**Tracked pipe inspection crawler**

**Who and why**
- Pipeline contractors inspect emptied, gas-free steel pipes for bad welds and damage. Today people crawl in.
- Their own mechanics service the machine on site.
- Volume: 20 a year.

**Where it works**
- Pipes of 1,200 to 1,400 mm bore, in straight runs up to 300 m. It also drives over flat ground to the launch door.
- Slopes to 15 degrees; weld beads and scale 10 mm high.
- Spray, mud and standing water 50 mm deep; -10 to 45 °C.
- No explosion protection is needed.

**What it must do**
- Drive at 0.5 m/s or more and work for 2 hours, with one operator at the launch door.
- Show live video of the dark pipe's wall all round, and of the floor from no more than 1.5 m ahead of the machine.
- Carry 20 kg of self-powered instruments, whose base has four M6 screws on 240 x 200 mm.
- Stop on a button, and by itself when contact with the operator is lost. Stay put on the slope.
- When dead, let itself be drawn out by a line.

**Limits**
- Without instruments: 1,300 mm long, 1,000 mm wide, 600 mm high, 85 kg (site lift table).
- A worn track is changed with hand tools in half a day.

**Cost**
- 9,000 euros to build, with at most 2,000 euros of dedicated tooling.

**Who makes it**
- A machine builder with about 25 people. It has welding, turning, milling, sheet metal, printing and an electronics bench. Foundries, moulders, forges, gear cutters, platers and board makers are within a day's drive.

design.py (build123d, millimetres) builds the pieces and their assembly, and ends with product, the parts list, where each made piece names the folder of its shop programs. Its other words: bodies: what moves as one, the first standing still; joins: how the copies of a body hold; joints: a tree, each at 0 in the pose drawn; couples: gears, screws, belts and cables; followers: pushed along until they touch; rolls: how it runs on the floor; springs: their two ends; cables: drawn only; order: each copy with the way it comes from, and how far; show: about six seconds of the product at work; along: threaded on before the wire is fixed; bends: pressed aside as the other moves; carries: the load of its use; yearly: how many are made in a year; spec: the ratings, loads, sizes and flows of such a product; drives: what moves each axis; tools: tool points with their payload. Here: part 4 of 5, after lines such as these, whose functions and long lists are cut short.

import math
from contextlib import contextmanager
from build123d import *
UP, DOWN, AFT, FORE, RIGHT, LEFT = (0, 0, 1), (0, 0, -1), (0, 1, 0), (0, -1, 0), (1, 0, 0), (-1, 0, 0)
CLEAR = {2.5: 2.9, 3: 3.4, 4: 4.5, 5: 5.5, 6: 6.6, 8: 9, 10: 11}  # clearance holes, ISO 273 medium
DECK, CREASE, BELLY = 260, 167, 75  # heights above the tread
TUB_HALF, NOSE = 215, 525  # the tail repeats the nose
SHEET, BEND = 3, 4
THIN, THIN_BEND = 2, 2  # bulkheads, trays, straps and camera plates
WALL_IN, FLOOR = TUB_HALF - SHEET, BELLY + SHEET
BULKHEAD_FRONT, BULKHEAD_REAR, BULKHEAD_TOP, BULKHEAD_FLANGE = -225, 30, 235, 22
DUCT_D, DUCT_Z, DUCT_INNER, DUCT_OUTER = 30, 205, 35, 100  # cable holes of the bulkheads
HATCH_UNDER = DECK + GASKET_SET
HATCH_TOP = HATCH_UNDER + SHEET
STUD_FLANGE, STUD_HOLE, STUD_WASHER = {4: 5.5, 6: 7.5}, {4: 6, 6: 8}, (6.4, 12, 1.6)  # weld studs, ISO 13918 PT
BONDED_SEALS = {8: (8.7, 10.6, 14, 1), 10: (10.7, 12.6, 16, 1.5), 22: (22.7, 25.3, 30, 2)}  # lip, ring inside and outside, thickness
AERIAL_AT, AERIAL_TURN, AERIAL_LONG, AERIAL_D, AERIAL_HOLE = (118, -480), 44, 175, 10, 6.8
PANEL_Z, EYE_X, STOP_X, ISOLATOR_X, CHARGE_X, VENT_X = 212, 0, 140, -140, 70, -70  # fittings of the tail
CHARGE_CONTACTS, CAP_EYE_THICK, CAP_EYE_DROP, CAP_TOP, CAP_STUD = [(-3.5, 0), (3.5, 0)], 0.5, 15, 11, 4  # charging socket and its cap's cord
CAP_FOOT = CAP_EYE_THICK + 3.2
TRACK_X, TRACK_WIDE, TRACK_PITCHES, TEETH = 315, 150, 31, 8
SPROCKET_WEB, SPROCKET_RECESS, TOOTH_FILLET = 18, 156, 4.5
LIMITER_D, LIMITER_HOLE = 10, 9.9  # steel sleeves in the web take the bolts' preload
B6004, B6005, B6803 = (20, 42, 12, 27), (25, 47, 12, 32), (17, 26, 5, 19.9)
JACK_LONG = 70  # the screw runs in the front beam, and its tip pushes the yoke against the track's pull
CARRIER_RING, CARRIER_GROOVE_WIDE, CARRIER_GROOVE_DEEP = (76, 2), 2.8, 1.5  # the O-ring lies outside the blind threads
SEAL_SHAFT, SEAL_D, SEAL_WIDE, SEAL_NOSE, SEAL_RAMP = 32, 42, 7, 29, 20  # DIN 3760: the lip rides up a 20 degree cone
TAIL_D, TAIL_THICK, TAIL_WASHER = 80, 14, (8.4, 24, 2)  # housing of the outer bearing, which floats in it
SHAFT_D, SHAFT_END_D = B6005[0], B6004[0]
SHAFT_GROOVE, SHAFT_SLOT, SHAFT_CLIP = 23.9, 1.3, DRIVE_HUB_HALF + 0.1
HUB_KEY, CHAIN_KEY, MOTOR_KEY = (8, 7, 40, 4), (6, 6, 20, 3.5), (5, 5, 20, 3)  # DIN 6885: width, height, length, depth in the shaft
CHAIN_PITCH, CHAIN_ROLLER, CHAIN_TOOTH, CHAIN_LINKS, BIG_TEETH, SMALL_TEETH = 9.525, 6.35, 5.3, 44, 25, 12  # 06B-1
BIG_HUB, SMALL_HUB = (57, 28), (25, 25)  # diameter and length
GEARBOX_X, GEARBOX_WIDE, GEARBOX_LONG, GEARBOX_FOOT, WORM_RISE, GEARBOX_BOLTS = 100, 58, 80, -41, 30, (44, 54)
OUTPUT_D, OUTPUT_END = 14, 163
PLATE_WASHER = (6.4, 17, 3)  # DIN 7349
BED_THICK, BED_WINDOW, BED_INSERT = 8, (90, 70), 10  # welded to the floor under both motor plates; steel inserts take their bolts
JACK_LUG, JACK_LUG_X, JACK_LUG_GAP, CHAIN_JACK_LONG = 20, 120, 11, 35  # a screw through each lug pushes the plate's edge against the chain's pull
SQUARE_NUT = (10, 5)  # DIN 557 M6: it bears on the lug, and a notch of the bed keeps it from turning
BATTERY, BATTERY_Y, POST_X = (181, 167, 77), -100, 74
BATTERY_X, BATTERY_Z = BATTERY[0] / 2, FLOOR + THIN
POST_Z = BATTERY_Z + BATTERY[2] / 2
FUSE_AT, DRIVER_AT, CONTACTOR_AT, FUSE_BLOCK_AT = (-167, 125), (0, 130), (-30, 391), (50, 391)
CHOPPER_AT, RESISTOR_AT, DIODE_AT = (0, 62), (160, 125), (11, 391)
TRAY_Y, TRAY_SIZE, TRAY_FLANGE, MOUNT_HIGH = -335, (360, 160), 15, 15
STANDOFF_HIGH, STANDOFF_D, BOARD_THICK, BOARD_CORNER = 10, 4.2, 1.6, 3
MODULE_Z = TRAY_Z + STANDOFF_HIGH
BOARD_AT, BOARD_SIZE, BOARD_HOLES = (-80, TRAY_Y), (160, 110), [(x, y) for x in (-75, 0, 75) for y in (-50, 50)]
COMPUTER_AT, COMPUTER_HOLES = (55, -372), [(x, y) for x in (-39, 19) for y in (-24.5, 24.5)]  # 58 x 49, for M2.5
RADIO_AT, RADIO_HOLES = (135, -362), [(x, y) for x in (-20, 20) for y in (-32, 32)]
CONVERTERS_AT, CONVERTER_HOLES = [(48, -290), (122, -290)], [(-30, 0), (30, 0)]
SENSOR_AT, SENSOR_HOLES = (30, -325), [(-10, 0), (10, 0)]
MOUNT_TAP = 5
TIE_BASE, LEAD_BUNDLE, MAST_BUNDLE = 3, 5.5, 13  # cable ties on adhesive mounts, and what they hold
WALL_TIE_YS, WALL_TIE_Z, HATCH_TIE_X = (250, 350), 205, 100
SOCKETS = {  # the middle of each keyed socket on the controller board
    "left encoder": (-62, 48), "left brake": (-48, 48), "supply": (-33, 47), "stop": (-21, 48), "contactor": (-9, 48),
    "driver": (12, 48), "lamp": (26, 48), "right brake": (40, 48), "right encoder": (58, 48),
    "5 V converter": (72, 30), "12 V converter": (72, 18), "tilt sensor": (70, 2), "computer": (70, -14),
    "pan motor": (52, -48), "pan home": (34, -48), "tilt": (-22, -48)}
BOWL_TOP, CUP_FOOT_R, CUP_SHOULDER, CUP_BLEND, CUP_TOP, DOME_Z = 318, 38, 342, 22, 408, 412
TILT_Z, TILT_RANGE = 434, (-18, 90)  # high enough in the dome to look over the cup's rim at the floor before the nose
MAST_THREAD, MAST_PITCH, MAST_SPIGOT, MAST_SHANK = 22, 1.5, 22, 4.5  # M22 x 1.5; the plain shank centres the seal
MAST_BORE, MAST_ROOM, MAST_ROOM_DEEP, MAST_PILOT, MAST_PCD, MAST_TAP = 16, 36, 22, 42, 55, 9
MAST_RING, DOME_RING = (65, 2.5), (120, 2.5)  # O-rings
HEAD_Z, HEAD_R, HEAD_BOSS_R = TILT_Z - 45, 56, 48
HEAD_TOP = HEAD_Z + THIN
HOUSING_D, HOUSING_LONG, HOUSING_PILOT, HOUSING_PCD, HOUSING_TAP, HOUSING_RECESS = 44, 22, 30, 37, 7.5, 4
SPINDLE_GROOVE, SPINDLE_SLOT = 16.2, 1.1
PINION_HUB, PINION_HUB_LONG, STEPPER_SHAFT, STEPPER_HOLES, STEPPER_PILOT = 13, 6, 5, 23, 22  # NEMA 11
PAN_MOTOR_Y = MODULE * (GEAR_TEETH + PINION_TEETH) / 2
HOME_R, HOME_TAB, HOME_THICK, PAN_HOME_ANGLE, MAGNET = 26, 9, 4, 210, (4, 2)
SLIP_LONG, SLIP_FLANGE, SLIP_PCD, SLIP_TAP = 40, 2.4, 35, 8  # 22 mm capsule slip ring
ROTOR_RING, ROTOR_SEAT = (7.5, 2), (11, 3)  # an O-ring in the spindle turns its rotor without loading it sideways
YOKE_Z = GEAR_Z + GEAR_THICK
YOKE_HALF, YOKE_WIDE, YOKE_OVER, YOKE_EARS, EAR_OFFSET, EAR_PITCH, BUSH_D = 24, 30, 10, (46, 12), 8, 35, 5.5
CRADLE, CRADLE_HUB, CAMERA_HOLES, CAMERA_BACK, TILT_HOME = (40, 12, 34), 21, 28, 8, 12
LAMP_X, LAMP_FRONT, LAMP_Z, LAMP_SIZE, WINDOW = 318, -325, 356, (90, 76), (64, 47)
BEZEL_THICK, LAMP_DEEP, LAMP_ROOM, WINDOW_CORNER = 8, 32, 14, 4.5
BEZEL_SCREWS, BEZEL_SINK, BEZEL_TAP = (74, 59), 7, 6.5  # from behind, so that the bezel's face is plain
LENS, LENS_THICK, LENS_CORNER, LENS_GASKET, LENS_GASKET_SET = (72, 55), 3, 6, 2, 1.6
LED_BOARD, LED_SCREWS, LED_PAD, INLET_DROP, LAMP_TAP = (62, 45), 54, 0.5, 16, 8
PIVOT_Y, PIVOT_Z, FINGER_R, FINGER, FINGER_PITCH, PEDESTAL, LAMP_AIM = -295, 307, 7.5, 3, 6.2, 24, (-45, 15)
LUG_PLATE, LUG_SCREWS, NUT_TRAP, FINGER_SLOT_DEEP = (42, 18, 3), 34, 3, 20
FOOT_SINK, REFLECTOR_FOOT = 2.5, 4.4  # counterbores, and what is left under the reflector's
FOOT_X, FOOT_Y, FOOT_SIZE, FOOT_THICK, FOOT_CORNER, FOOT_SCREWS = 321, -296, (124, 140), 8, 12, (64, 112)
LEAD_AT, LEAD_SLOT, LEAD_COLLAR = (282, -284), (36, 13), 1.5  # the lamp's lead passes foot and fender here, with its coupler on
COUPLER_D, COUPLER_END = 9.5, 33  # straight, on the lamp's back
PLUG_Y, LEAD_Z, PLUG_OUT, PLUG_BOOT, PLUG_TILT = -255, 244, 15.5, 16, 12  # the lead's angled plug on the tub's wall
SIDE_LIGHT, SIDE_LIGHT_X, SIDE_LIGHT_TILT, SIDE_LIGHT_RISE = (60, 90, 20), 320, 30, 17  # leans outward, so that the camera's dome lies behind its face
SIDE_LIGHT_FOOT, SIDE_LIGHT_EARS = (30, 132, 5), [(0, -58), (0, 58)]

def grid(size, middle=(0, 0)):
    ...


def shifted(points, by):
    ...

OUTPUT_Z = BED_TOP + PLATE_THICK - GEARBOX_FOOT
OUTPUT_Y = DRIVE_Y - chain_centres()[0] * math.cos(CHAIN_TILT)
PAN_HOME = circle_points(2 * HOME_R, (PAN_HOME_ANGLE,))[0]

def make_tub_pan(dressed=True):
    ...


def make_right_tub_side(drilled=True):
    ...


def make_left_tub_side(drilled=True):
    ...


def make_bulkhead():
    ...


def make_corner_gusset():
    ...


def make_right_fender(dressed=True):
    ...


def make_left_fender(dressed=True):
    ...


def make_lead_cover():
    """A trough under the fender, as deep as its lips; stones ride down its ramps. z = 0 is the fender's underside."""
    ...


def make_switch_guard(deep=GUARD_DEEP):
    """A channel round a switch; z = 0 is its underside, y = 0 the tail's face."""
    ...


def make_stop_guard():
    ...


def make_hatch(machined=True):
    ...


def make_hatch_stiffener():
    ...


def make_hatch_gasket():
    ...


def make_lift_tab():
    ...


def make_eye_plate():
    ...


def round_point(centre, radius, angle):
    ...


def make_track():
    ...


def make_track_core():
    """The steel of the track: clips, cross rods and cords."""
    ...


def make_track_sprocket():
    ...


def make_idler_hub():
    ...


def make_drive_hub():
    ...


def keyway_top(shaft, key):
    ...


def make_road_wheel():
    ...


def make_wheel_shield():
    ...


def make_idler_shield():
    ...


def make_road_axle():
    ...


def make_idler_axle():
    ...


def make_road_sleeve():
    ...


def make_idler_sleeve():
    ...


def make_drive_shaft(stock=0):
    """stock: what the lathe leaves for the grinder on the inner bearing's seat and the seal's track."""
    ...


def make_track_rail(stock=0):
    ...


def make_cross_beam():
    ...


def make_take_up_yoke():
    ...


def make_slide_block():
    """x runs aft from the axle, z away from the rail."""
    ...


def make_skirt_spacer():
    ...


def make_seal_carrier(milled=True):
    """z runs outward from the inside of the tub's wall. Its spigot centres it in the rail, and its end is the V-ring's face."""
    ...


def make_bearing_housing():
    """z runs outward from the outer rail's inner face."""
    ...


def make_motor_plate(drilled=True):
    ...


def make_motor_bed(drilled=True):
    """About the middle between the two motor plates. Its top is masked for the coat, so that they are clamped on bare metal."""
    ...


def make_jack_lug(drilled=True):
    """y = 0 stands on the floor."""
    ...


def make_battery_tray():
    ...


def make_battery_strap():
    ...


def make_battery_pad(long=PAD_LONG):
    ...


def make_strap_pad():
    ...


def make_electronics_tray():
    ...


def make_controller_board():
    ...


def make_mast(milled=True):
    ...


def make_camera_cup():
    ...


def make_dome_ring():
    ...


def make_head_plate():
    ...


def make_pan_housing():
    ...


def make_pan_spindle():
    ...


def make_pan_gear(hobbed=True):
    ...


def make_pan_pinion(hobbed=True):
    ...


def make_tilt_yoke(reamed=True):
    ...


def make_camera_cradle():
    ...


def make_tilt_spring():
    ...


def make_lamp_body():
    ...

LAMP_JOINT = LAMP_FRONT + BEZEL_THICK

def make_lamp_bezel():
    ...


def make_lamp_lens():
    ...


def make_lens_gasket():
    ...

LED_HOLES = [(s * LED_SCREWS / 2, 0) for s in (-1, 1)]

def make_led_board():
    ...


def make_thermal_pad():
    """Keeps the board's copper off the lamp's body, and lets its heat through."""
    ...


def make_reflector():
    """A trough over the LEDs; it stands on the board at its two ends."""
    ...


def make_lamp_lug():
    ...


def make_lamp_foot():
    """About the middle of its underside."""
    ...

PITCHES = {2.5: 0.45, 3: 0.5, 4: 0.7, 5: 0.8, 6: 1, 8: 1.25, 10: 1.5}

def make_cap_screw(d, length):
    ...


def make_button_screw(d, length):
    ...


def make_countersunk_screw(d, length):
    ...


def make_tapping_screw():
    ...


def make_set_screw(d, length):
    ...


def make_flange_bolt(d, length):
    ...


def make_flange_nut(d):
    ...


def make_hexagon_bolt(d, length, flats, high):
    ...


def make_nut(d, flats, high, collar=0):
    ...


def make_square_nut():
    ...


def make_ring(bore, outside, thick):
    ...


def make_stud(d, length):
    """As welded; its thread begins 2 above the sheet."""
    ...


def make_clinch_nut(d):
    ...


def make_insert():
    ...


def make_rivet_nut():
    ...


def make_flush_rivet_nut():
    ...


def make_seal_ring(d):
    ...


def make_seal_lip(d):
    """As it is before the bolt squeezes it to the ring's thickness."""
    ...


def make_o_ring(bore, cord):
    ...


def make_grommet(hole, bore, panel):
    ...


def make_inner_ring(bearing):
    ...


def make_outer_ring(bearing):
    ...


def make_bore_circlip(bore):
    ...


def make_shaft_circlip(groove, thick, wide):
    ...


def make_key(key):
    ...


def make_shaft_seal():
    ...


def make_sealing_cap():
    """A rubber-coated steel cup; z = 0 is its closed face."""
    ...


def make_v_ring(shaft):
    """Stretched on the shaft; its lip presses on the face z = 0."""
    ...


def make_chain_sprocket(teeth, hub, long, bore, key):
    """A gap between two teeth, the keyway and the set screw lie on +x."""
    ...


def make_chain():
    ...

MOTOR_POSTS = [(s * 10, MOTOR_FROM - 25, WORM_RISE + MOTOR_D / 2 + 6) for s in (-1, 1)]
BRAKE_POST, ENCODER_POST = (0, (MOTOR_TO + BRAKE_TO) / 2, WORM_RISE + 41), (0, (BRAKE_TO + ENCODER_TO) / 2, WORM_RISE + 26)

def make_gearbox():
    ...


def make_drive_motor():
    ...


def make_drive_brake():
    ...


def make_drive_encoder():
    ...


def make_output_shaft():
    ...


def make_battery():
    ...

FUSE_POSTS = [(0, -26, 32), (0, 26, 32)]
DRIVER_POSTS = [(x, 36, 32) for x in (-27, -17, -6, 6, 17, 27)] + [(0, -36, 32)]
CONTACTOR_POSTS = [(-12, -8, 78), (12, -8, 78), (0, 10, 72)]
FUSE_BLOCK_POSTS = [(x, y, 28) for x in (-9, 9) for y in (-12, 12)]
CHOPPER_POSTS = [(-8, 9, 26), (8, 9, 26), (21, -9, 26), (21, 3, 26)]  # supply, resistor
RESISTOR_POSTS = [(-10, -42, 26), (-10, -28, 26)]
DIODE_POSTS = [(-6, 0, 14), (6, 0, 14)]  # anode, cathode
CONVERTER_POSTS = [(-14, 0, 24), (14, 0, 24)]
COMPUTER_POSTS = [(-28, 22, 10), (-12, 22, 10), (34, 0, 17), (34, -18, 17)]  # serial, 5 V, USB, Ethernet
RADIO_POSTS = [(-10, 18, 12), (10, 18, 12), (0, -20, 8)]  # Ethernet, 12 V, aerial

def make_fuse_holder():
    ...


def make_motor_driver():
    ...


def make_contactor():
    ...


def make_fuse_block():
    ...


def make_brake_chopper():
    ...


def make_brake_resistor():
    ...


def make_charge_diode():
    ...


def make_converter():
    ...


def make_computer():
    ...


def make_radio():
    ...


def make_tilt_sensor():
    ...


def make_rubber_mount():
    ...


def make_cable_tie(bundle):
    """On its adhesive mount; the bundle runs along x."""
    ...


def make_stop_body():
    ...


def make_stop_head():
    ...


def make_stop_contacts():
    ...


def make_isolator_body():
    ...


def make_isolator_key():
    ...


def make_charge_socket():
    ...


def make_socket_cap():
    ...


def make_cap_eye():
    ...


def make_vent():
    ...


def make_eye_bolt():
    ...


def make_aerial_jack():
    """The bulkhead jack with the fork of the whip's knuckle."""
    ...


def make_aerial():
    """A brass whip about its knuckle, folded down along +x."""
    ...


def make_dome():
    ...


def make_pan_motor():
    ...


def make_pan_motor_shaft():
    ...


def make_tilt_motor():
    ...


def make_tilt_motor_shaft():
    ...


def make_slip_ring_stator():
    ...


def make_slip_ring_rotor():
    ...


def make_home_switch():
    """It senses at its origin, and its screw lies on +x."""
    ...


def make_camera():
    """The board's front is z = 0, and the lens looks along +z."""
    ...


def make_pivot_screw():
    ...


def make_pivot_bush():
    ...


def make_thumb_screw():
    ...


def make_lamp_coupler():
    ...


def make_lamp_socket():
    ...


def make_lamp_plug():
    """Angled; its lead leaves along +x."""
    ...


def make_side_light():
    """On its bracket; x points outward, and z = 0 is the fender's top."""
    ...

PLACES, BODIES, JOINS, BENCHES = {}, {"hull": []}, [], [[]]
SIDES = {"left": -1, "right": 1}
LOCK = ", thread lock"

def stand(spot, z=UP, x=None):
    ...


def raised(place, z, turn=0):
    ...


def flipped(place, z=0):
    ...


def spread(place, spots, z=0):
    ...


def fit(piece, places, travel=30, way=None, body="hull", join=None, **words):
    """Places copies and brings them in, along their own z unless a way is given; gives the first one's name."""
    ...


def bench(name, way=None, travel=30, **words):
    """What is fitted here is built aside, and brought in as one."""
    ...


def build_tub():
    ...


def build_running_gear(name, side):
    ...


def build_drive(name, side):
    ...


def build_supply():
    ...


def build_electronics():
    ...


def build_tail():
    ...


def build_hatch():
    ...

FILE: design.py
def build_lamp():
    foot, face = Location((FOOT_X, FOOT_Y, DECK)), stand((LAMP_X, LAMP_JOINT, LAMP_Z), FORE, RIGHT)
    inlet = flipped(face * Location((0, -INLET_DROP, 0)), -LAMP_DEEP)
    fit("Lamp foot", foot)
    fit("Screw M4x12" + LOCK, spread(foot, grid(FOOT_SCREWS), FOOT_THICK - FOOT_SINK))
    with bench("lamp", UP):
        fit("Lamp body", face, body="lamp")
        fit("Lamp inlet", inlet, body="lamp")  # its tails are soldered to the LED board before the lamp is shut
        fit("Thermal pad", raised(face, -LAMP_ROOM), body="lamp")
        board = raised(face, LED_PAD - LAMP_ROOM)
        fit("LED board", board, body="lamp")
        fit("Reflector", raised(board, BOARD_THICK), body="lamp")
        fit("Button M3x12" + LOCK, spread(board, LED_HOLES, BOARD_THICK + REFLECTOR_FOOT), body="lamp")
        fit("Lens gasket", face, body="lamp")
        fit("Lamp lens", raised(face, LENS_GASKET_SET), body="lamp")
        fit("Lamp bezel", face, body="lamp")
        fit("Screw M3x30" + LOCK, spread(flipped(face, BEZEL_SINK - LAMP_DEEP), grid(BEZEL_SCREWS)), 40, body="lamp")
        fit("Lamp lug", Location((LAMP_X, PIVOT_Y, PIVOT_Z)), way=DOWN, body="lamp")
        under = stand((LAMP_X, PIVOT_Y, LAMP_Z - LAMP_SIZE[1] / 2 - LUG_PLATE[2]), DOWN, RIGHT)
        fit("Screw M3x8" + LOCK, spread(under, [(s * LUG_SCREWS / 2, 0) for s in (-1, 1)]), body="lamp")
    fit("Nut M5", stand((LAMP_X - PEDESTAL / 2 + NUT_TRAP, PIVOT_Y, PIVOT_Z), LEFT, AFT), 10)
    fit("Thumb screw", stand((LAMP_X + PEDESTAL / 2, PIVOT_Y, PIVOT_Z), RIGHT), 35)
    fit("Lamp coupler", inlet, 10, body="lamp")
    for side in SIDES.values():
        light = Location((side * SIDE_LIGHT_X, 0, DECK), (0, 0, 90 - 90 * side))
        fit("Side light", light)
        fit("Screw M4x12" + LOCK, spread(light, SIDE_LIGHT_EARS, SIDE_LIGHT_FOOT[2]))


build_tub()
for side_name, side_sign in SIDES.items():
    build_running_gear(side_name, side_sign)
build_supply()
for side_name, side_sign in SIDES.items():
    build_drive(side_name, side_sign)
build_electronics()
build_tail()
build_lamp()
build_hatch()


def copies(piece, solid):
    return [place * solid for place in PLACES[piece]]


if __name__ == "__main__":
    assembly = Compound(children=[
        *copies("Tub pan", make_tub_pan()),  # Tub pan
        *copies("Weld stud M6x12", make_stud(6, 12)),  # Weld stud M6x12
        *copies("Weld stud M4x10", make_stud(4, 10)),  # Weld stud M4x10
        *copies("Weld stud M4x6", make_stud(4, 6)),  # Weld stud M4x6
        *copies("Motor bed", make_motor_bed()),  # Motor bed
        *copies("Jack lug", make_jack_lug()),  # Jack lug
        *copies("Stop guard", make_stop_guard()),  # Stop guard
        *copies("Switch guard", make_switch_guard()),  # Switch guard
        *copies("Bulkhead", make_bulkhead()),  # Bulkhead
        *copies("Left tub side", make_left_tub_side()),  # Left tub side
        *copies("Corner gusset", make_corner_gusset()),  # Corner gusset
        *copies("Right tub side", make_right_tub_side()),  # Right tub side
        *copies("Rivet nut M6", make_rivet_nut()),  # Rivet nut M6
        *copies("Flush rivet nut M6", make_flush_rivet_nut()),  # Flush rivet nut M6
        *copies("Bed insert, thread lock", make_ring(6, BED_INSERT, BED_THICK)),  # Bed insert, thread lock
        *copies("Duct grommet", make_grommet(DUCT_D, 24, THIN)),  # Duct grommet
        *copies("Seal carrier", make_seal_carrier()),  # Seal carrier
        *copies("Shaft seal", make_shaft_seal()),  # Shaft seal
        *copies("Drive shaft", make_drive_shaft()),  # Drive shaft
        *copies("Bearing 6005 inner ring", make_inner_ring(B6005)),  # Bearing 6005 inner ring
        *copies("Bearing 6005 outer ring", make_outer_ring(B6005)),  # Bearing 6005 outer ring
        *copies("Circlip 25", make_shaft_circlip(SHAFT_GROOVE, 1.2, 3)),  # Circlip 25
        *copies("Circlip 47", make_bore_circlip(B6005[1])),  # Circlip 47
        *copies("O-ring 76x2", make_o_ring(*CARRIER_RING)),  # O-ring 76x2
        *copies("Track rail", make_track_rail()),  # Track rail
        *copies("Bolt M6x20", make_flange_bolt(6, 20)),  # Bolt M6x20
        *copies("Bonded seal M8 ring", make_seal_ring(8)),  # Bonded seal M8 ring
        *copies("Bonded seal M8 lip", make_seal_lip(8)),  # Bonded seal M8 lip
        *copies("Bolt M8x20", make_flange_bolt(8, 20)),  # Bolt M8x20
        *copies("Nut M8", make_flange_nut(8)),  # Nut M8
        *copies("V-ring 32", make_v_ring(SEAL_SHAFT)),  # V-ring 32
        *copies("Key 8x7x40", make_key(HUB_KEY)),  # Key 8x7x40
        *copies("Idler hub", make_idler_hub()),  # Idler hub
        *copies("Track sprocket", make_track_sprocket()),  # Track sprocket
        *copies("Compression limiter", make_ring(CLEAR[6], LIMITER_D, SPROCKET_WEB)),  # Compression limiter
        *copies("Bolt M6x30", make_flange_bolt(6, 30)),  # Bolt M6x30
        *copies("Idler axle", make_idler_axle()),  # Idler axle
        *copies("Idler shield", make_idler_shield()),  # Idler shield
        *copies("Idler sleeve", make_idler_sleeve()),  # Idler sleeve
        *copies("Slide block", make_slide_block()),  # Slide block
        *copies("Countersunk M8x25, thread lock", make_countersunk_screw(8, 25)),  # Countersunk M8x25, thread lock
        *copies("Take-up yoke", make_take_up_yoke()),  # Take-up yoke
        *copies("Bolt M8x30", make_flange_bolt(8, 30)),  # Bolt M8x30
        *copies("Jack screw", make_hexagon_bolt(10, JACK_LONG, 16, 6.4)),  # Jack screw
        *copies("Drive hub", make_drive_hub()),  # Drive hub
        *copies("Track", make_track()),  # Track
        *copies("Track core", make_track_core()),  # Track core
        *copies("Cross beam", make_cross_beam()),  # Cross beam
        *copies("Bolt M8x25", make_flange_bolt(8, 25)),  # Bolt M8x25
        *copies("Road wheel", make_road_wheel()),  # Road wheel
        *copies("Bearing 6004 inner ring", make_inner_ring(B6004)),  # Bearing 6004 inner ring
        *copies("Bearing 6004 outer ring", make_outer_ring(B6004)),  # Bearing 6004 outer ring
        *copies("Circlip 42", make_bore_circlip(B6004[1])),  # Circlip 42
        *copies("Road axle", make_road_axle()),  # Road axle
        *copies("Road sleeve", make_road_sleeve()),  # Road sleeve
        *copies("Wheel shield", make_wheel_shield()),  # Wheel shield
        *copies("V-ring 25", make_v_ring(SHAFT_D)),  # V-ring 25
        *copies("Bearing housing", make_bearing_housing()),  # Bearing housing
        *copies("Skirt spacer", make_skirt_spacer()),  # Skirt spacer
        *copies("Shaft washer", make_ring(*TAIL_WASHER)),  # Shaft washer
        *copies("Sealing cap", make_sealing_cap()),  # Sealing cap
        *copies("Left fender", make_left_fender()),  # Left fender
        *copies("Screw M6x16, thread lock", make_cap_screw(6, 16)),  # Screw M6x16, thread lock
        *copies("Button M8x16, thread lock", make_button_screw(8, 16)),  # Button M8x16, thread lock
        *copies("Lamp socket", make_lamp_socket()),  # Lamp socket
        *copies("Lamp socket nut", make_nut(8, 13, 4)),  # Lamp socket nut
        *copies("Lamp plug", make_lamp_plug()),  # Lamp plug
        *copies("Right fender", make_right_fender()),  # Right fender
        *copies("Lead cover", make_lead_cover()),  # Lead cover
        *copies("Clinch nut M4", make_clinch_nut(4)),  # Clinch nut M4
        *copies("Fuse holder", make_fuse_holder()),  # Fuse holder
        *copies("Nut M4", make_flange_nut(4)),  # Nut M4
        *copies("Motor driver", make_motor_driver()),  # Motor driver
        *copies("Contactor", make_contactor()),  # Contactor
        *copies("Fuse block", make_fuse_block()),  # Fuse block
        *copies("Brake chopper", make_brake_chopper()),  # Brake chopper
        *copies("Brake resistor", make_brake_resistor()),  # Brake resistor
        *copies("Charge diode", make_charge_diode()),  # Charge diode
        *copies("Battery tray", make_battery_tray()),  # Battery tray
        *copies("Battery pad", make_battery_pad()),  # Battery pad
        *copies("Battery", make_battery()),  # Battery
        *copies("Battery strap", make_battery_strap()),  # Battery strap
        *copies("Strap pad", make_strap_pad()),  # Strap pad
        *copies("Nut M6", make_flange_nut(6)),  # Nut M6
        *copies("Key 6x6x20", make_key(CHAIN_KEY)),  # Key 6x6x20
        *copies("Chain wheel", make_chain_sprocket(BIG_TEETH, *BIG_HUB, SHAFT_END_D, CHAIN_KEY)),  # Chain wheel
        *copies("Set screw M4x12, thread lock", make_set_screw(4, 12)),  # Set screw M4x12, thread lock
        *copies("Gearbox", make_gearbox()),  # Gearbox
        *copies("Drive motor", make_drive_motor()),  # Drive motor
        *copies("Drive brake", make_drive_brake()),  # Drive brake
        *copies("Drive encoder", make_drive_encoder()),  # Drive encoder
        *copies("Output shaft", make_output_shaft()),  # Output shaft
        *copies("Key 5x5x20", make_key(MOTOR_KEY)),  # Key 5x5x20
        *copies("Motor sprocket", make_chain_sprocket(SMALL_TEETH, *SMALL_HUB, OUTPUT_D, MOTOR_KEY)),  # Motor sprocket
        *copies("Set screw M4x5, thread lock", make_set_screw(4, 5)),  # Set screw M4x5, thread lock
        *copies("Motor plate", make_motor_plate()),  # Motor plate
        *copies("Countersunk M6x16, thread lock", make_countersunk_screw(6, 16)),  # Countersunk M6x16, thread lock
        *copies("Plate washer", make_ring(*PLATE_WASHER)),  # Plate washer
        *copies("Bolt M6x16", make_flange_bolt(6, 16)),  # Bolt M6x16
        *copies("Chain jack screw", make_hexagon_bolt(6, CHAIN_JACK_LONG, 10, 4)),  # Chain jack screw
        *copies("Jack lock nut", make_nut(6, 10, 5.2)),  # Jack lock nut
        *copies("Square nut M6", make_square_nut()),  # Square nut M6
        *copies("Chain", make_chain()),  # Chain
        *copies("Stud washer", make_ring(*STUD_WASHER)),  # Stud washer
        *copies("Rubber mount", make_rubber_mount()),  # Rubber mount
        *copies("Electronics tray", make_electronics_tray()),  # Electronics tray
        *copies("Standoff M2.5x10", make_ring(2.5, STANDOFF_D, STANDOFF_HIGH)),  # Standoff M2.5x10
        *copies("Standoff M3x10", make_ring(3, STANDOFF_D, STANDOFF_HIGH)),  # Standoff M3x10
        *copies("Controller board", make_controller_board()),  # Controller board
        *copies("Computer", make_computer()),  # Computer
        *copies("Radio", make_radio()),  # Radio
        *copies("Tilt sensor", make_tilt_sensor()),  # Tilt sensor
        *copies("Converter 5 V", make_converter()),  # Converter 5 V
        *copies("Converter 12 V", make_converter()),  # Converter 12 V
        *copies("Screw M2.5x6, thread lock", make_cap_screw(2.5, 6)),  # Screw M2.5x6, thread lock
        *copies("Button M3x6, thread lock", make_button_screw(3, 6)),  # Button M3x6, thread lock
        *copies("Screw M4x5, thread lock", make_cap_screw(4, 5)),  # Screw M4x5, thread lock
        *copies("Lead tie", make_cable_tie(LEAD_BUNDLE)),  # Lead tie
        *copies("Bonded seal M10 ring", make_seal_ring(10)),  # Bonded seal M10 ring
        *copies("Bonded seal M10 lip", make_seal_lip(10)),  # Bonded seal M10 lip
        *copies("Eye bolt", make_eye_bolt()),  # Eye bolt
        *copies("Eye plate", make_eye_plate()),  # Eye plate
        *copies("Eye nut, thread lock", make_nut(10, 16, 8.4)),  # Eye nut, thread lock
        *copies("Vent", make_vent()),  # Vent
        *copies("Vent nut", make_nut(12, 18, 6)),  # Vent nut
        *copies("Charge socket", make_charge_socket()),  # Charge socket
        *copies("Cap eye", make_cap_eye()),  # Cap eye
        *copies("Socket nut", make_nut(16, 19, 3)),  # Socket nut
        *copies("Socket cap", make_socket_cap()),  # Socket cap
        *copies("Stop body", make_stop_body()),  # Stop body
        *copies("Stop head", make_stop_head()),  # Stop head
        *copies("Panel nut M22", make_nut(22, 27, 5)),  # Panel nut M22
        *copies("Stop contacts", make_stop_contacts()),  # Stop contacts
        *copies("Isolator body", make_isolator_body()),  # Isolator body
        *copies("Isolator key", make_isolator_key()),  # Isolator key
        *copies("Lamp foot", make_lamp_foot()),  # Lamp foot
        *copies("Screw M4x12, thread lock", make_cap_screw(4, 12)),  # Screw M4x12, thread lock
        *copies("Lamp body", make_lamp_body()),  # Lamp body
        *copies("Lamp inlet", make_lamp_socket()),  # Lamp inlet
        *copies("Lamp coupler", make_lamp_coupler()),  # Lamp coupler
        *copies("Thermal pad", make_thermal_pad()),  # Thermal pad
        *copies("LED board", make_led_board()),  # LED board
        *copies("Reflector", make_reflector()),  # Reflector
        *copies("Button M3x12, thread lock", make_button_screw(3, 12)),  # Button M3x12, thread lock
        *copies("Lens gasket", make_lens_gasket()),  # Lens gasket
        *copies("Lamp lens", make_lamp_lens()),  # Lamp lens
        *copies("Lamp bezel", make_lamp_bezel()),  # Lamp bezel
        *copies("Screw M3x30, thread lock", make_cap_screw(3, 30)),  # Screw M3x30, thread lock
        *copies("Lamp lug", make_lamp_lug()),  # Lamp lug
        *copies("Screw M3x8, thread lock", make_cap_screw(3, 8)),  # Screw M3x8, thread lock
        *copies("Nut M5", make_nut(5, 8, 4.7)),  # Nut M5
        *copies("Thumb screw", make_thumb_screw()),  # Thumb screw
        *copies("Side light", make_side_light()),  # Side light
        *copies("Hatch gasket", make_hatch_gasket()),  # Hatch gasket
        *copies("Hatch", make_hatch()),  # Hatch
        *copies("Hatch stiffener", make_hatch_stiffener()),  # Hatch stiffener
        *copies("Lift tab", make_lift_tab()),  # Lift tab
        *copies("Harness tie", make_cable_tie(MAST_BUNDLE)),  # Harness tie
        *copies("Aerial jack", make_aerial_jack()),  # Aerial jack
        *copies("Aerial", make_aerial()),  # Aerial
        *copies("Aerial nut", make_nut(6.35, 8, 2)),  # Aerial nut
        *copies("Bonded seal M22 ring", make_seal_ring(22)),  # Bonded seal M22 ring
        *copies("Bonded seal M22 lip", make_seal_lip(22)),  # Bonded seal M22 lip
        *copies("Mast", make_mast()),  # Mast
        *copies("Mast nut, thread lock", make_nut(MAST_THREAD, 34, 11)),  # Mast nut, thread lock
        *copies("Camera cup", make_camera_cup()),  # Camera cup
        *copies("Insert M3x6", make_insert()),  # Insert M3x6
        *copies("O-ring 65x2.5", make_o_ring(*MAST_RING)),  # O-ring 65x2.5
        *copies("Pan housing", make_pan_housing()),  # Pan housing
        *copies("Bearing 6803 inner ring", make_inner_ring(B6803)),  # Bearing 6803 inner ring
        *copies("Bearing 6803 outer ring", make_outer_ring(B6803)),  # Bearing 6803 outer ring
        *copies("Head plate", make_head_plate()),  # Head plate
        *copies("Pan motor", make_pan_motor()),  # Pan motor
        *copies("Pan motor shaft", make_pan_motor_shaft()),  # Pan motor shaft
        *copies("Screw M2.5x4, thread lock", make_cap_screw(2.5, 4)),  # Screw M2.5x4, thread lock
        *copies("Pan pinion", make_pan_pinion()),  # Pan pinion
        *copies("Set screw M3x4, thread lock", make_set_screw(3, 4)),  # Set screw M3x4, thread lock
        *copies("Home switch", make_home_switch()),  # Home switch
        *copies("Button M3x12", make_button_screw(3, 12)),  # Button M3x12
        *copies("Nut M3", make_nut(3, 5.5, 2.4, 1.6)),  # Nut M3
        *copies("Pan spindle", make_pan_spindle()),  # Pan spindle
        *copies("Circlip 17", make_shaft_circlip(SPINDLE_GROOVE, 1, 2.3)),  # Circlip 17
        *copies("O-ring 7.5x2", make_o_ring(*ROTOR_RING)),  # O-ring 7.5x2
        *copies("Slip ring stator", make_slip_ring_stator()),  # Slip ring stator
        *copies("Slip ring rotor", make_slip_ring_rotor()),  # Slip ring rotor
        *copies("Screw M4x8", make_cap_screw(4, 8)),  # Screw M4x8
        *copies("Pan gear", make_pan_gear()),  # Pan gear
        *copies("Magnet", make_ring(0, *MAGNET)),  # Magnet
        *copies("Tilt yoke", make_tilt_yoke()),  # Tilt yoke
        *copies("Clinch nut M3", make_clinch_nut(3)),  # Clinch nut M3
        *copies("Pivot bush", make_pivot_bush()),  # Pivot bush
        *copies("Camera cradle", make_camera_cradle()),  # Camera cradle
        *copies("Tilt spring", make_tilt_spring()),  # Tilt spring
        *copies("Set screw M3x6, thread lock", make_set_screw(3, 6)),  # Set screw M3x6, thread lock
        *copies("Camera", make_camera()),  # Camera
        *copies("Tapping screw", make_tapping_screw()),  # Tapping screw
        *copies("Pivot screw, thread lock", make_pivot_screw()),  # Pivot screw, thread lock
        *copies("Tilt motor", make_tilt_motor()),  # Tilt motor
        *copies("Tilt motor shaft", make_tilt_motor_shaft()),  # Tilt motor shaft
        *copies("Button M3x4, thread lock", make_button_screw(3, 4)),  # Button M3x4, thread lock
        *copies("O-ring 120x2.5", make_o_ring(*DOME_RING)),  # O-ring 120x2.5
        *copies("Dome", make_dome()),  # Dome
        *copies("Dome ring", make_dome_ring()),  # Dome ring
        *copies("Countersunk M3x12, thread lock", make_countersunk_screw(3, 12)),  # Countersunk M3x12, thread lock
        *copies("Screw M6x20", make_cap_screw(6, 20)),  # Screw M6x20
        *copies("Button M6x20", make_button_screw(6, 20)),  # Button M6x20
    ])


# Wiring

def lead(d, colour, *corners, body="hull"):
    """A lead along straight runs, with a bend of over three diameters' radius at each corner."""
    points = [Vector(p) for p in corners]
    ways = [(b - a).normalized() for a, b in zip(points, points[1:])]
    through = [(points[0], ways[0])]
    for corner, before, after in zip(points[1:], ways, ways[1:]):
        back = 3.2 * d * math.tan(math.radians(before.get_angle(after)) / 2)
        through += [(corner - before * back, before), (corner + after * back, after)]
    through.append((points[-1], ways[-1]))
    return {"d": d, "finish": f"{colour} plastic", "through": [[body, [round(c, 2) for c in p], [round(c, 3) for c in w]] for p, w in through]}


def terminals(posts, spot, z=FLOOR):
    return [(spot[0] + x, spot[1] + y, z + high) for x, y, high in posts]


def over(point, z):
    return (point[0], point[1], z)


def bridge(d, colour, start, end, z, *between):
    """Up from one terminal, along at the height z, and down to the other."""
    return lead(d, colour, start, over(start, z), *[over(p, z) for p in between], over(end, z), end)


def strand(middle, offset):
    """The corners of a lead that runs beside a harness's middle line, from an offset at its first point."""
    points = [Vector(p) for p in middle]
    ways = [(b - a).normalized() for a, b in zip(points, points[1:])]
    corners = [points[0] + Vector(offset)]
    for corner, before, after in zip(points[1:], ways, ways[1:] + ways[-1:]):
        mitre = before + after
        corners.append(corners[-1] + before * ((corner - corners[-1]).dot(mitre) / before.dot(mitre)))
    return [tuple(corner) for corner in corners]


def socket(name):
    return (*shifted([SOCKETS[name]], BOARD_AT)[0], MODULE_Z + BOARD_THICK)


def to_board(name, x, z, start=BULKHEAD_REAR + 30):
    """Forward through a duct of the bulkheads, and down to a socket of the controller board."""
    end = socket(name)
    return [(x, start, z), (x, BULKHEAD_FRONT - 34, z), over(end, z - 50), end]

def wiring():
    fuse, driver = terminals(FUSE_POSTS, FUSE_AT), terminals(DRIVER_POSTS, DRIVER_AT)
    contactor, block = terminals(CONTACTOR_POSTS, CONTACTOR_AT), terminals(FUSE_BLOCK_POSTS, FUSE_BLOCK_AT)
    chopper, resistor, diode = terminals(CHOPPER_POSTS, CHOPPER_AT), terminals(RESISTOR_POSTS, RESISTOR_AT), terminals(DIODE_POSTS, DIODE_AT)
    computer, radio = terminals(COMPUTER_POSTS, COMPUTER_AT, MODULE_Z), terminals(RADIO_POSTS, RADIO_AT, MODULE_Z)
    five, twelve = [terminals(CONVERTER_POSTS, spot, MODULE_Z) for spot in CONVERTERS_AT]
    post_y, inner, outer = BATTERY_Y + BATTERY[1] / 2 + 8, BATTERY_X - POST_X, BATTERY_X + POST_X
    isolator = [(ISOLATOR_X + x, NOSE - 48, PANEL_Z) for x in (-11, 11)]
    charge = [(CHARGE_X + x, NOSE - 15, PANEL_Z) for x, _ in CHARGE_CONTACTS]
    high, low = DUCT_Z + 5, DUCT_Z - 5
    wall = TIE_BASE + LEAD_BUNDLE / 2 - WALL_IN  # in the ties, which keep the lead off the chain

    def to_charge(pin, z):
        return [(pin[0], 440, z), (pin[0], 475, PANEL_Z), pin]

    leads = [
        lead(5, "red", (-inner, post_y, POST_Z), (-inner, post_y + 20, POST_Z), (inner, post_y + 20, POST_Z), (inner, post_y, POST_Z)),
        lead(5, "red", (-outer, post_y, POST_Z), (-outer, 50, POST_Z), (-outer, 68, 145), over(fuse[0], 145), fuse[0]),
        lead(5, "red", fuse[1], over(fuse[1], WALL_TIE_Z), (wall, 205, WALL_TIE_Z), (wall, 400, WALL_TIE_Z), (isolator[0][0], 445, PANEL_Z), isolator[0]),
        lead(5, "red", isolator[1], (isolator[1][0], 430, PANEL_Z), over(contactor[0], PANEL_Z), contactor[0]),
        bridge(5, "red", contactor[1], driver[2], 180),
        lead(5, "black", (outer, post_y, POST_Z), (outer, 75, POST_Z), (outer, 120, 225), over(driver[3], 225), driver[3]),
        bridge(5, "red", contactor[0], block[0], 174, (-10, 355)),
        lead(5, "red", isolator[0], (isolator[0][0], 458, PANEL_Z), (isolator[0][0], 458, 176), over(block[2], 165), block[2]),
        bridge(4, "red", driver[2], chopper[0], 128),
        bridge(4, "black", driver[3], chopper[1], 128),
        *[bridge(4, "white", start, end, 117) for start, end in zip(chopper[2:], resistor)],
        bridge(2.5, "red", block[3], diode[1], 125),
        lead(2.5, "red", diode[0], over(diode[0], 180), *to_charge(charge[0], 180)),
        lead(2.5, "black", driver[3], over(driver[3], 150), (35, 340, 190), (charge[1][0], 385, 190), *to_charge(charge[1], 190)),
        lead(2.5, "red", block[1], over(block[1], high), (-DUCT_INNER - 6, 250, high), *to_board("supply", -DUCT_INNER - 6, high)),
        lead(2.5, "black", driver[3], over(driver[3], low), (-DUCT_INNER - 6, 110, low), *to_board("supply", -DUCT_INNER - 6, low)),
        lead(4, "grey", (STOP_X, NOSE - 47, PANEL_Z), (STOP_X, 450, PANEL_Z), (CHARGE_X, 420, PANEL_Z + 3), (-DUCT_INNER, 230, DUCT_Z + 8), *to_board("stop", -DUCT_INNER, DUCT_Z + 8)),
        lead(4, "grey", contactor[2], over(contactor[2], DUCT_Z - 8), (-DUCT_INNER, 250, DUCT_Z - 8), *to_board("contactor", -DUCT_INNER, DUCT_Z - 8)),
        lead(4, "grey", driver[6], over(driver[6], low), *to_board("driver", -DUCT_INNER + 7, low)),
        bridge(3, "grey", socket("5 V converter"), five[0], 145),
        bridge(3, "grey", socket("12 V converter"), twelve[0], 155),
        bridge(3, "grey", five[1], computer[1], 145),
        bridge(3, "grey", twelve[1], radio[1], 145),
        bridge(2.5, "grey", socket("tilt sensor"), (SENSOR_AT[0], SENSOR_AT[1] + 5, MODULE_Z + 7), 130),
        bridge(2.5, "grey", socket("computer"), computer[0], 130),
        bridge(4, "blue", computer[3], radio[0], 150),
        lead(2, "black", radio[2], over(radio[2], 190), (135, -290, 190), (185, -290, 190), (185, -440, 190), (*AERIAL_AT, 220), (*AERIAL_AT, HATCH_TOP - 11))]
    for name, side in SIDES.items():
        middle = (side * GEARBOX_X, OUTPUT_Y)
        motor = terminals(MOTOR_POSTS, middle, OUTPUT_Z)
        brake, encoder = terminals([BRAKE_POST, ENCODER_POST], middle, OUTPUT_Z)
        ends = driver[:2] if side < 0 else driver[4:6]
        leads += [bridge(4, colour, end, post, z) for colour, end, post, z in zip(("red", "black"), ends, motor, (238, 224)[::-side])]
        leads.append(lead(3, "grey", brake, over(brake, high + 4), *to_board(f"{name} brake", middle[0], high + 4)))
        leads.append(lead(4, "grey", encoder, over(encoder, low + 2), *to_board(f"{name} encoder", middle[0], low + 2, BULKHEAD_REAR + 15)[1:]))

    # The mast's harness lies in a loop on the batteries, so that the hatch can be stood aside before it is unplugged.
    tie, loop = HATCH_UNDER - SHEET - TIE_BASE - MAST_BUNDLE / 2, 183
    harness = [(0, 0, BOWL_TOP - MAST_ROOM_DEEP + 2), (0, 0, 218), (40, 0, 218), (70, 0, tie), (150, 0, tie), (150, -70, loop), (150, -180, loop), (85, -180, loop), (85, -60, loop),
               (DUCT_INNER, -60, loop), (DUCT_INNER, -150, loop), (DUCT_INNER, BULKHEAD_FRONT + 40, DUCT_Z), (DUCT_INNER, BULKHEAD_FRONT - 60, DUCT_Z)]

    def up_mast(start, x, y):
        corners = strand(harness, (x, y, 0))[::-1]
        return [start, over(start, corners[0][2]), *corners]

    ring, beside, below = HEAD_Z - HOUSING_LONG - SLIP_LONG, MAST_ROOM / 2 - 3.5, HEAD_Z - 29
    leads += [
        lead(3, "grey", *up_mast(socket("pan motor"), 0, 4.5), (0, beside, 313), (0, beside, below), (0, PAN_MOTOR_Y - 14, below)),
        lead(2, "grey", *up_mast(socket("pan home"), 0, -4.5), (0, -beside, 313), (0, -beside, below - 5), (2, -42, below - 5),
             (2, -42, HEAD_TOP + 2.5), (PAN_HOME[0] + 2.2, PAN_HOME[1] - 2.7, HEAD_TOP + 2.5)),
        lead(3.5, "grey", *up_mast(socket("tilt"), -4, 0)[:-1], (-4, 0, ring)),
        lead(3.5, "black", *up_mast(computer[2], 4, 0)[:-1], (4, 0, ring))]
    rotor, clear = HEAD_Z - HOUSING_LONG + 9, YOKE_Z + 6.5
    leads += [
        lead(2, "grey", (1.8, -1, rotor), (1.8, -1, clear), (3, 24, clear), (YOKE_HALF + 10, 28, clear), (YOKE_HALF + 10, 7.3, clear), body="pan"),
        lead(1.8, "grey", (-1.8, -1, rotor), (-1.8, -1, clear), (-3, -22, clear), (-YOKE_HALF - 2, -22, TILT_Z - TILT_HOME), (-YOKE_HALF - 2, -3.5, TILT_Z - TILT_HOME), body="pan")]
    camera = lead(2, "black", (0, 2, rotor), (0, 2, clear), (-3, 20, clear), body="pan")
    camera["through"].append(["tilt", [-8, CAMERA_BACK + BOARD_THICK + 4, TILT_Z], [0, -1, 0]])
    camera["through"].insert(-1, ["pan", [-8, 32, TILT_Z - 10], [0, 0, 1]])

    # The lamp is unplugged at its back. Its coupler drops through the slot when the fender comes off, and the lead stays on the tub.
    x, y, plug = LEAD_AT[0] + (LEAD_SLOT[0] - LEAD_SLOT[1]) / 2, LEAD_AT[1], TUB_HALF + PLUG_OUT
    boot, above = round_point((PLUG_Y, LEAD_Z), -PLUG_BOOT, -math.radians(PLUG_TILT)), DECK + 17
    under = LEAD_Z + (PLUG_Y - y) * math.tan(math.radians(PLUG_TILT))
    behind = lambda far: (LAMP_X, LAMP_JOINT + far, LAMP_Z - INLET_DROP)
    lamp = lead(4, "black", (LAMP_X + 4, y + 60, above), (x, y + 26, above), (x, y, above), (x, y, under), (plug, y, under), (plug, *boot))
    lamp["through"][:0] = [["lamp", behind(LAMP_DEEP + COUPLER_END), AFT], ["hull", (LAMP_X + 18, y + 82, above + 24), DOWN]]
    leads += [lead(4, "black", (TUB_HALF - 9, PLUG_Y, LEAD_Z), (WALL_IN - 40, PLUG_Y, LEAD_Z), over(socket("lamp"), 180), socket("lamp")),
              lead(3, "black", behind(LAMP_ROOM - LED_PAD), behind(LAMP_DEEP - 9), body="lamp")]
    eye, stud, sag = (CHARGE_X, NOSE + 6, PANEL_Z - CAP_EYE_DROP), (CHARGE_X, NOSE + CAP_TOP + CAP_STUD / 2, PANEL_Z - CAP_STUD / 2), PANEL_Z - 45
    cord = lead(1, "black", (CHARGE_X, NOSE + CAP_EYE_THICK, eye[2]), eye, over(eye, sag), over(stud, sag), stud)  # keeps the socket's cap
    return leads + [camera, lamp, cord]


# The pieces

def thread(d, start, end, male=True, pitch=None):
    ends = [[0, 0, p] if isinstance(p, (int, float)) else list(p) for p in (start, end)]
    return {"male": male, "d": d, "pitch": pitch or PITCHES[d], "from": ends[0], "to": ends[1]}


def tapped(d, start, end, pitch=None):
    return thread(d, start, end, False, pitch)


def bought(name, material, finish, grams, *threads, **words):
    return {"bought": name, "material": material, "finish": finish, "grams": grams, **({"threads": list(threads)} if threads else {}), **words}


def flange_bolt(d, length, grams):
    plain = max(2 * PITCHES[d], length - 2 * d - 6)
    return bought(f"hex flange bolt M{d} x {length}, class 8.8, zinc plated, DIN 6921, with a thread lock patch", "steel, class 8.8", "zinc steel", grams, thread(d, -plain, -length))


def bonded_seal(d, ring_grams, lip_grams):
    bore, _, outside, thick = BONDED_SEALS[d]
    name = f"bonded seal M{d}, {bore} x {outside} x {thick}, nitrile, 400 bar"
    return {f"Bonded seal M{d} ring": bought(name, "steel", "zinc steel", ring_grams), f"Bonded seal M{d} lip": bought(name, "rubber NBR", "black rubber", lip_grams)}


def flange_nut(d, grams):
    return bought(f"serrated flange nut M{d}, class 8, zinc plated, DIN 6923", "steel, class 8", "zinc steel", grams, tapped(d, 0, max(d, 4.6)))


def weld_stud(d, length, grams):
    return bought(f"weld stud M{d} x {length}, ISO 13918 PT, aluminium AlMg3", SHEET_METAL, "aluminium", grams, thread(d, 2, length))


def circlip(name, grams):
    return bought(f"{name}, stainless", SPRING_STEEL, "stainless steel", grams)


def sealed_bearing(size, bearing, inner_grams, outer_grams):
    name = "ball bearing {}-2RS, {} x {} x {}, stainless, two nitrile contact seals, waterproof grease".format(size, *bearing)
    return {f"Bearing {size} {ring} ring": bought(name, "stainless steel 440C", "stainless steel", grams) for ring, grams in (("inner", inner_grams), ("outer", outer_grams))}


def parallel_key(key, grams, material="steel C45"):
    return bought("parallel key DIN6885 A {} x {} x {}, ".format(*key) + material, material, material.rpartition(" ")[0], grams)


def chain_sprocket(teeth, hub, bore, key, grams):
    screw = tapped(4, (hub[0] / 2, 0, hub[1] / 2), (keyway_top(bore, key), 0, hub[1] / 2))
    return bought(f"sprocket 06B-1, {teeth} teeth, bore {bore}, keyway {key[0]}", "steel C45", "steel", grams, screw)


SHEET_METAL, BAR, STAINLESS, SPRING_STEEL = "aluminium 5052-H32", "aluminium 6061-T6", "stainless steel 304", "stainless spring steel 301"
BLUE, GREEN, WHITE, BLACK = "#0b4a9c paint", "#46b42d paint", "#e9ecf2 paint", "black plastic"
MADE = [
    (SHEET_METAL, BLUE, ["Tub pan", "Left tub side", "Right tub side", "Bulkhead", "Left fender", "Right fender", "Hatch", "Hatch stiffener", "Switch guard", "Stop guard",
                         "Lead cover", "Motor bed", "Jack lug"]),
    (BAR, BLUE, ["Corner gusset"]),
    (SHEET_METAL, "black paint", ["Lift tab"]),  # masked off and coated on its own, once it is welded to the hatch
    (SHEET_METAL, "aluminium", ["Battery tray", "Battery strap", "Electronics tray", "Head plate", "Tilt yoke"]),
    (BAR, "#1c1c1e anodised aluminium", ["Track rail", "Cross beam", "Skirt spacer", "Bearing housing", "Lamp lug"]),
    (BAR, "aluminium", ["Idler hub", "Drive hub", "Seal carrier", "Motor plate", "Pan housing", "Pan spindle", "Road sleeve", "Idler sleeve", "Slide block", "Take-up yoke", "Eye plate"]),
    (BAR, WHITE, ["Mast"]),
    (BAR, GREEN, ["Lamp body", "Lamp bezel"]),
    ("aluminium 7075-T6", "aluminium", ["Road axle", "Idler axle"]),
    ("stainless steel 420", "stainless steel", ["Drive shaft"]),
    (SPRING_STEEL, "stainless steel", ["Tilt spring"]),
    ("brass C360", "brass", ["Pan pinion"]),
    ("acetal (POM)", "#cfcdb4 plastic", ["Road wheel"]),
    ("acetal (POM)", BLACK, ["Wheel shield", "Idler shield"]),
    ("HDPE", "#8c8c84 plastic", ["Track sprocket"]),
    ("acetal (POM)", "white plastic", ["Pan gear"]),
    ("acrylic", "clear", ["Lamp lens"]),
    ("rubber EPDM", "black rubber", ["Lens gasket"]),
    ("silicone", "grey rubber", ["Thermal pad"]),
    ("foam", "black foam", ["Hatch gasket", "Battery pad", "Strap pad"]),  # closed-cell EPDM
    ("PA12", WHITE, ["Camera cup", "Dome ring"]),
    ("PA12", "black paint", ["Lamp foot"]),
    ("PA12", "silver paint", ["Reflector"]),
    ("PA12", "white plastic", ["Camera cradle"]),
    ("FR4", "green plastic", ["Controller board"]),
    ("FR4", "white plastic", ["LED board"])]
STANDARDS = {"Screw": "ISO4762", "Button": "ISO7380", "Countersunk": "ISO10642", "Set screw": "ISO4026", "Clinch nut": "CLINCH",
             "Standoff": "STANDOFF", "Insert": "INSERT", "O-ring": "ORING"}
GEARMOTOR = "right-angle gear motor 24 V 250 W, gearbox 25:1, with spring brake 24 V 8 W and encoder"
TRACK = f"rubber snowmobile track, {TRACK_WIDE} wide, {TRACK_PITCHES} pitches of 3 inch, with steel clips"
AERIAL = "whip aerial 2.4 GHz, brass, with a friction knuckle (torque hinge), on a sealed SMA bulkhead jack"
STOP = "emergency stop button 22 mm, 40 mm head, twist release, 2 NC, IP67 with its panel gasket"
ISOLATOR = "battery isolator switch 100 A, 22 mm neck, with key, IP67 with its panel gasket"
PAN_MOTOR, TILT_MOTOR = "NEMA stepper motor 11, 28 x 32, D shaft 5, 0.06 N m", "geared stepper motor 28BYJ-48, 12 V, 1:64"
SLIP_RING = "capsule slip ring 22 mm with flange, one screened USB 2.0 channel for 480 Mbit/s and 8 ways of 2 A"
BOUGHT = {
    **{piece: {"bought": f"{STANDARDS[kind]} {size}"} for piece in PLACES for kind, _, size in [piece.removesuffix(LOCK).rpartition(" ")] if kind in STANDARDS},
    **{f"Bearing 6803 {ring} ring": {"bought": "BEARING 6803"} for ring in ("inner", "outer")},
    **sealed_bearing(6004, B6004, 19, 50), **sealed_bearing(6005, B6005, 23, 57),
    "Chain jack screw": {"bought": f"ISO4017 M6x{CHAIN_JACK_LONG}"}, "Jack lock nut": {"bought": "ISO4032 M6"},
    "Nut M3": {"bought": "ISO10511 M3"}, "Nut M5": {"bought": "ISO4032 M5"}, "Eye nut" + LOCK: {"bought": "ISO4032 M10"},
    "Vent nut": {"bought": "ISO4035 M12x1.5"}, "Stud washer": {"bought": "ISO7089 M6"},
    "Mast nut" + LOCK: bought("thin nut M22 x 1.5, ISO 8675, zinc plated", "steel", "zinc steel", 53, tapped(MAST_THREAD, 0, 11, MAST_PITCH)),
    "Magnet": {"bought": "MAGNET 4x2"}, "Tapping screw": {"bought": "TAPPING 2.2x6.5"},
    **{f"Bolt M{d}x{length}": flange_bolt(d, length, grams) for d, length, grams in ((6, 16, 8), (6, 20, 9), (6, 30, 11), (8, 20, 17), (8, 25, 19), (8, 30, 21))},
    **{f"Nut M{d}": flange_nut(d, grams) for d, grams in ((4, 1.5), (6, 3.8), (8, 8))},
    **{f"Weld stud M{d}x{length}": weld_stud(d, length, grams) for d, length, grams in ((4, 6, 0.2), (4, 10, 0.3), (6, 12, 0.8))},
    **bonded_seal(8, 0.52, 0.04), **bonded_seal(10, 0.9, 0.07), **bonded_seal(22, 3.2, 0.25),
    "Jack screw": bought(f"hexagon bolt M10 x {JACK_LONG}, ISO 4017, A2, with a polyamide thread lock coat", STAINLESS, "stainless steel", 47, thread(10, 0, -JACK_LONG)),
    "Shaft washer": bought("large washer M8, ISO 7093, 8.4 x 24 x 2, A2", STAINLESS, "stainless steel", 6.3),
    "Square nut M6": bought("square nut M6, DIN 557, zinc plated", "steel", "zinc steel", 2.9, tapped(6, 0, SQUARE_NUT[1])),
    "Plate washer": bought("thick washer M6, DIN 7349, 6.4 x 17 x 3, zinc plated", "steel", "zinc steel", 4.6),
    "Bed insert" + LOCK: bought("solid thread insert M6, outside M10, 8 long, steel, zinc plated", "steel", "zinc steel", 2.8, thread(BED_INSERT, 0, BED_THICK), tapped(6, BED_THICK, 0)),
    "Compression limiter": bought("compression limiter for M6, 6.6 x 10 x 18, zinc plated", "steel", "zinc steel", 6.2),
    "Rivet nut M6": bought("sealed closed-end rivet nut M6, steel, with a spacer head 13 x 3.5 and a seal under it, as set", "steel", "zinc steel", 7, tapped(6, -4.7, -14.5)),
    "Flush rivet nut M6": bought("sealed closed-end rivet nut M6, steel, with a countersunk head 12 and a seal under it, as set", "steel", "zinc steel", 5.5, tapped(6, -6, -16)),
    "Lead tie": bought("cable tie 3.6 x 140 on an adhesive mount 19 x 19", "PA6", BLACK, 1.4),
    "Harness tie": bought("cable tie 3.6 x 140 on an adhesive mount 19 x 19, drawn round a harness", "PA6", BLACK, 1.5),
    "Circlip 42": circlip("bore circlip DIN 472 42 x 1.75, groove 44.5 x 1.85", 5.4),
    "Circlip 47": circlip("bore circlip DIN 472 47 x 1.75, groove 49.5 x 1.85", 6.1),
    "Circlip 25": circlip("shaft circlip DIN 471 25 x 1.2, groove 23.9 x 1.3", 1.9),
    "Circlip 17": bought("shaft circlip DIN 471 17 x 1, groove 16.2 x 1.1", "spring steel", "blackened spring steel", 0.8),  # in the sealed head
    "Key 8x7x40": parallel_key(HUB_KEY, 17, "stainless steel 316"), "Key 6x6x20": parallel_key(CHAIN_KEY, 5.3), "Key 5x5x20": parallel_key(MOTOR_KEY, 3.7),
    "Duct grommet": bought("rubber grommet for a 30 mm hole, 30 x 24, 2 mm panel", "rubber", "black rubber", 3, flexible=True),
    "Shaft seal": bought("rotary shaft seal 32 x 42 x 7, type AS, nbr", "rubber NBR", "black rubber", 8),
    "V-ring 32": bought("V-ring VA 32, for shafts of 31 to 33, nbr", "rubber NBR", "black rubber", 2.5),
    "V-ring 25": bought("V-ring VA 25, for shafts of 24 to 27, nbr", "rubber NBR", "black rubber", 2),
    "Sealing cap": bought("end cap seal 42 x 7, nbr on a steel cup", "rubber NBR", "black rubber", 9),
    "Track": bought(TRACK, "rubber NR", "#46464a rubber", 3900),
    "Track core": bought(TRACK, "steel", "zinc steel", 1000, flexible=True),  # stiff clips and rods on cords that bend
    "Chain": bought(f"roller chain 06B-1, simplex, {CHAIN_LINKS} pitches with its connecting link", "steel", "steel", 172),
    "Chain wheel": chain_sprocket(BIG_TEETH, BIG_HUB, SHAFT_END_D, CHAIN_KEY, 540),
    "Motor sprocket": chain_sprocket(SMALL_TEETH, SMALL_HUB, OUTPUT_D, MOTOR_KEY, 80),
    "Gearbox": bought(GEARMOTOR, "aluminium A380", "aluminium", 1500, *[tapped(6, (x, y, GEARBOX_FOOT), (x, y, GEARBOX_FOOT + 12)) for x, y in grid(GEARBOX_BOLTS)]),
    "Drive motor": bought(GEARMOTOR, "steel", "black paint", 2600),
    "Drive brake": bought(GEARMOTOR, "steel", "zinc steel", 550),
    "Drive encoder": bought(GEARMOTOR, "ABS", BLACK, 40),
    "Output shaft": bought(GEARMOTOR, "steel C45", "steel", 150),
    "Battery": bought("LiFePO4 battery 12.8 V 20 Ah, 181 x 77 x 167, high-rate cells, for two in series, with a 60 A BMS (protection and thermistor; 150 A for 5 s)", "ABS", "dark grey plastic", 2800),
    "Fuse holder": bought("MIDI fuse holder with fuse 50 A 32 V", "PA6", BLACK, 60),
    "Fuse block": bought("blade fuse block, 2 ways, with fuses 7.5 A 32 V", "PA6", BLACK, 40),
    "Motor driver": bought("dual brushed motor driver 24 V (34 V at most), 2 x 32 A, with current sensing and its limit set to 20 A a channel, serial input and output", "aluminium 6063-T6", "black anodised aluminium", 200),
    "Brake chopper": bought("brake chopper (shunt regulator) for a 24 V supply, set to 30 V, 40 A", "aluminium 6063-T6", "black anodised aluminium", 70),
    "Brake resistor": bought("aluminium-housed wirewound brake resistor 1 ohm, 100 W, self-protecting", "aluminium 6063-T6", "aluminium", 200),
    "Charge diode": bought("Schottky blocking diode module 100 V 30 A, with an insulated base", "PA6", BLACK, 15),
    "Contactor": bought("DC contactor 100 A, coil 24 V 4 W", "PA6", BLACK, 280),
    "Rubber mount": bought("rubber buffer mount 15 x 15, M4 tapped holes 5 deep", "rubber with steel ends", "black rubber", 7, tapped(4, 0, MOUNT_TAP), tapped(4, MOUNT_HIGH, MOUNT_HIGH - MOUNT_TAP)),
    "Computer": bought("single-board computer 85 x 56, 5 V 6 W, with heat sink", "FR4", "green plastic", 55),
    "Radio": bought("Ethernet video and data radio module 2.4 GHz, 12 V 6 W", "FR4", "green plastic", 45),
    "Tilt sensor": bought("inertial tilt sensor module, 5 V, I2C", "FR4", "blue plastic", 3),
    "Converter 5 V": bought("step-down converter 24 V to 5 V 3 A, for an input of up to 60 V", "aluminium 6063-T6", "aluminium", 55),
    "Converter 12 V": bought("step-down converter 24 V to 12 V 2 A, for an input of up to 60 V", "aluminium 6063-T6", "aluminium", 55),
    "Eye bolt": bought("eye bolt DIN580 M10, 230 kg, steel C15E, zinc-plated", "forged steel C15E", "zinc steel", 93, thread(10, -17, 0)),
    "Vent": bought("membrane vent plug M12 x 1.5, IP67 with its O-ring", "PA6", BLACK, 2, thread(12, 0, -10, pitch=1.5)),
    "Charge socket": bought("round charging socket, 16 mm, 2 female contacts sunk in their insulator, 7 A, IP67 with its panel gasket", "zinc alloy, nickel plated", "nickel", 12, thread(16, -SHEET, 8.5, pitch=1)),
    "Socket cap": bought("sealing cap M16 x 1 for the charging socket, with a swivel stud for its cord", "PA6", BLACK, 1.3, tapped(16, CAP_FOOT, 8.5, 1)),
    "Cap eye": bought("lanyard eye for a 16 mm socket, stainless, with its cord", STAINLESS, "stainless steel", 0.9),
    "Socket nut": bought("panel nut M16 x 1", "brass, nickel plated", "nickel", 1.4, tapped(16, 0, 3, 1)),
    "Panel nut M22": bought("panel nut M22 x 1.5", "PA6", BLACK, 2, tapped(22, 0, 5, 1.5)),
    "Stop body": bought(STOP, "PA6", BLACK, 14, thread(22, -13, -0.5, pitch=1.5)),
    "Stop head": bought(STOP, "PA6", "red plastic", 14),
    "Stop contacts": bought(STOP, "PA6", "grey plastic", 28),
    "Isolator body": bought(ISOLATOR, "PA6", BLACK, 110, thread(22, -SHEET, 12, pitch=1.5)),
    "Isolator key": bought(ISOLATOR, "PA6", "red plastic", 10),
    "Aerial jack": bought(AERIAL, "brass", "#a8946a brass", 8, thread(6.35, 0, -11, pitch=0.7)),
    "Aerial": bought(AERIAL, "brass", "#a8946a brass", 37),
    "Aerial nut": bought("SMA panel nut 1/4-36", "brass", "brass", 0.4, tapped(6.35, 0, 2, 0.7)),
    "Dome": bought("smoked dome 116 mm with flange, polycarbonate", "PC", "#0c0c10 plastic", 62),
    "Pan motor": bought(PAN_MOTOR, "steel", "black paint", 105, *[tapped(2.5, (x, y, 0), (x, y, -2.5)) for x, y in grid((STEPPER_HOLES, STEPPER_HOLES))]),
    "Pan motor shaft": bought(PAN_MOTOR, "steel", "steel", 3),
    "Tilt motor": bought(TILT_MOTOR, "steel", "zinc steel", 32),
    "Tilt motor shaft": bought(TILT_MOTOR, "brass", "brass", 2),
    "Slip ring stator": bought(SLIP_RING, "ABS", BLACK, 28),
    "Slip ring rotor": bought(SLIP_RING, "ABS", BLACK, 3),
    "Home switch": bought("Hall switch 5 V, 3.5 mT, open collector, in a case with a screw tab", "ABS", BLACK, 1),
    "Camera": bought("USB camera module 32 x 32, 1080p, with M12 lens, 5 V 1 W", "FR4", BLACK, 22),
    "Pivot screw" + LOCK: bought("shoulder screw 4 x 6, M3, stainless", "stainless steel 303", "stainless steel", 2, thread(3, 0, -7)),
    "Pivot bush": bought("flanged plastic bush 4 x 5.5 x 4", "acetal (POM)", "grey plastic", 0.1),
    "Thumb screw": bought("action-camera thumb screw M5, long", "steel with a PA6 grip", BLACK, 9, thread(5, -12, -27)),
    "Side light": bought("rechargeable LED floodlight 5 W, 500 lm for 4 h, 120 degree beam, IP65, on a bracket set at 30 degrees", "aluminium 6063-T6", "black paint", 300),
    "Lamp socket": bought("round panel socket M8 x 1, 3 poles, 4 A, IP68 with its O-ring", "brass, nickel plated", "nickel", 6, thread(8, 0, -9, pitch=1), thread(8, 3, 9, pitch=1)),
    "Lamp socket nut": bought("thin panel nut M8x1, hexagon 13, 4 thick, brass", "brass", "brass", 3.2, tapped(8, 0, 4, 1)),
    "Lamp plug": bought("angled round plug M8 x 1, 3 poles, 4 A, IP68, moulded on a lead of 0.3 m", "TPU", BLACK, 5, tapped(8, 3.5, 9, 1)),
    "Lamp coupler": bought("straight round coupler M8 x 1, 3 female contacts, 4 A, IP68, moulded on that lead's other end", "TPU", BLACK, 4, tapped(8, 3.5, 9, 1)),
    "Lamp inlet": bought("round panel plug M8 x 1, 3 pins, 4 A, with wire tails, IP68 with its O-ring", "brass, nickel plated", "nickel", 6, thread(8, 0, -9, pitch=1), thread(8, 3, 9, pitch=1))}
PIECES = {piece: {"folder": piece.lower().replace(" ", "_").replace("-", "_"), "material": material, "finish": finish} for material, finish, pieces in MADE for piece in pieces} | BOUGHT
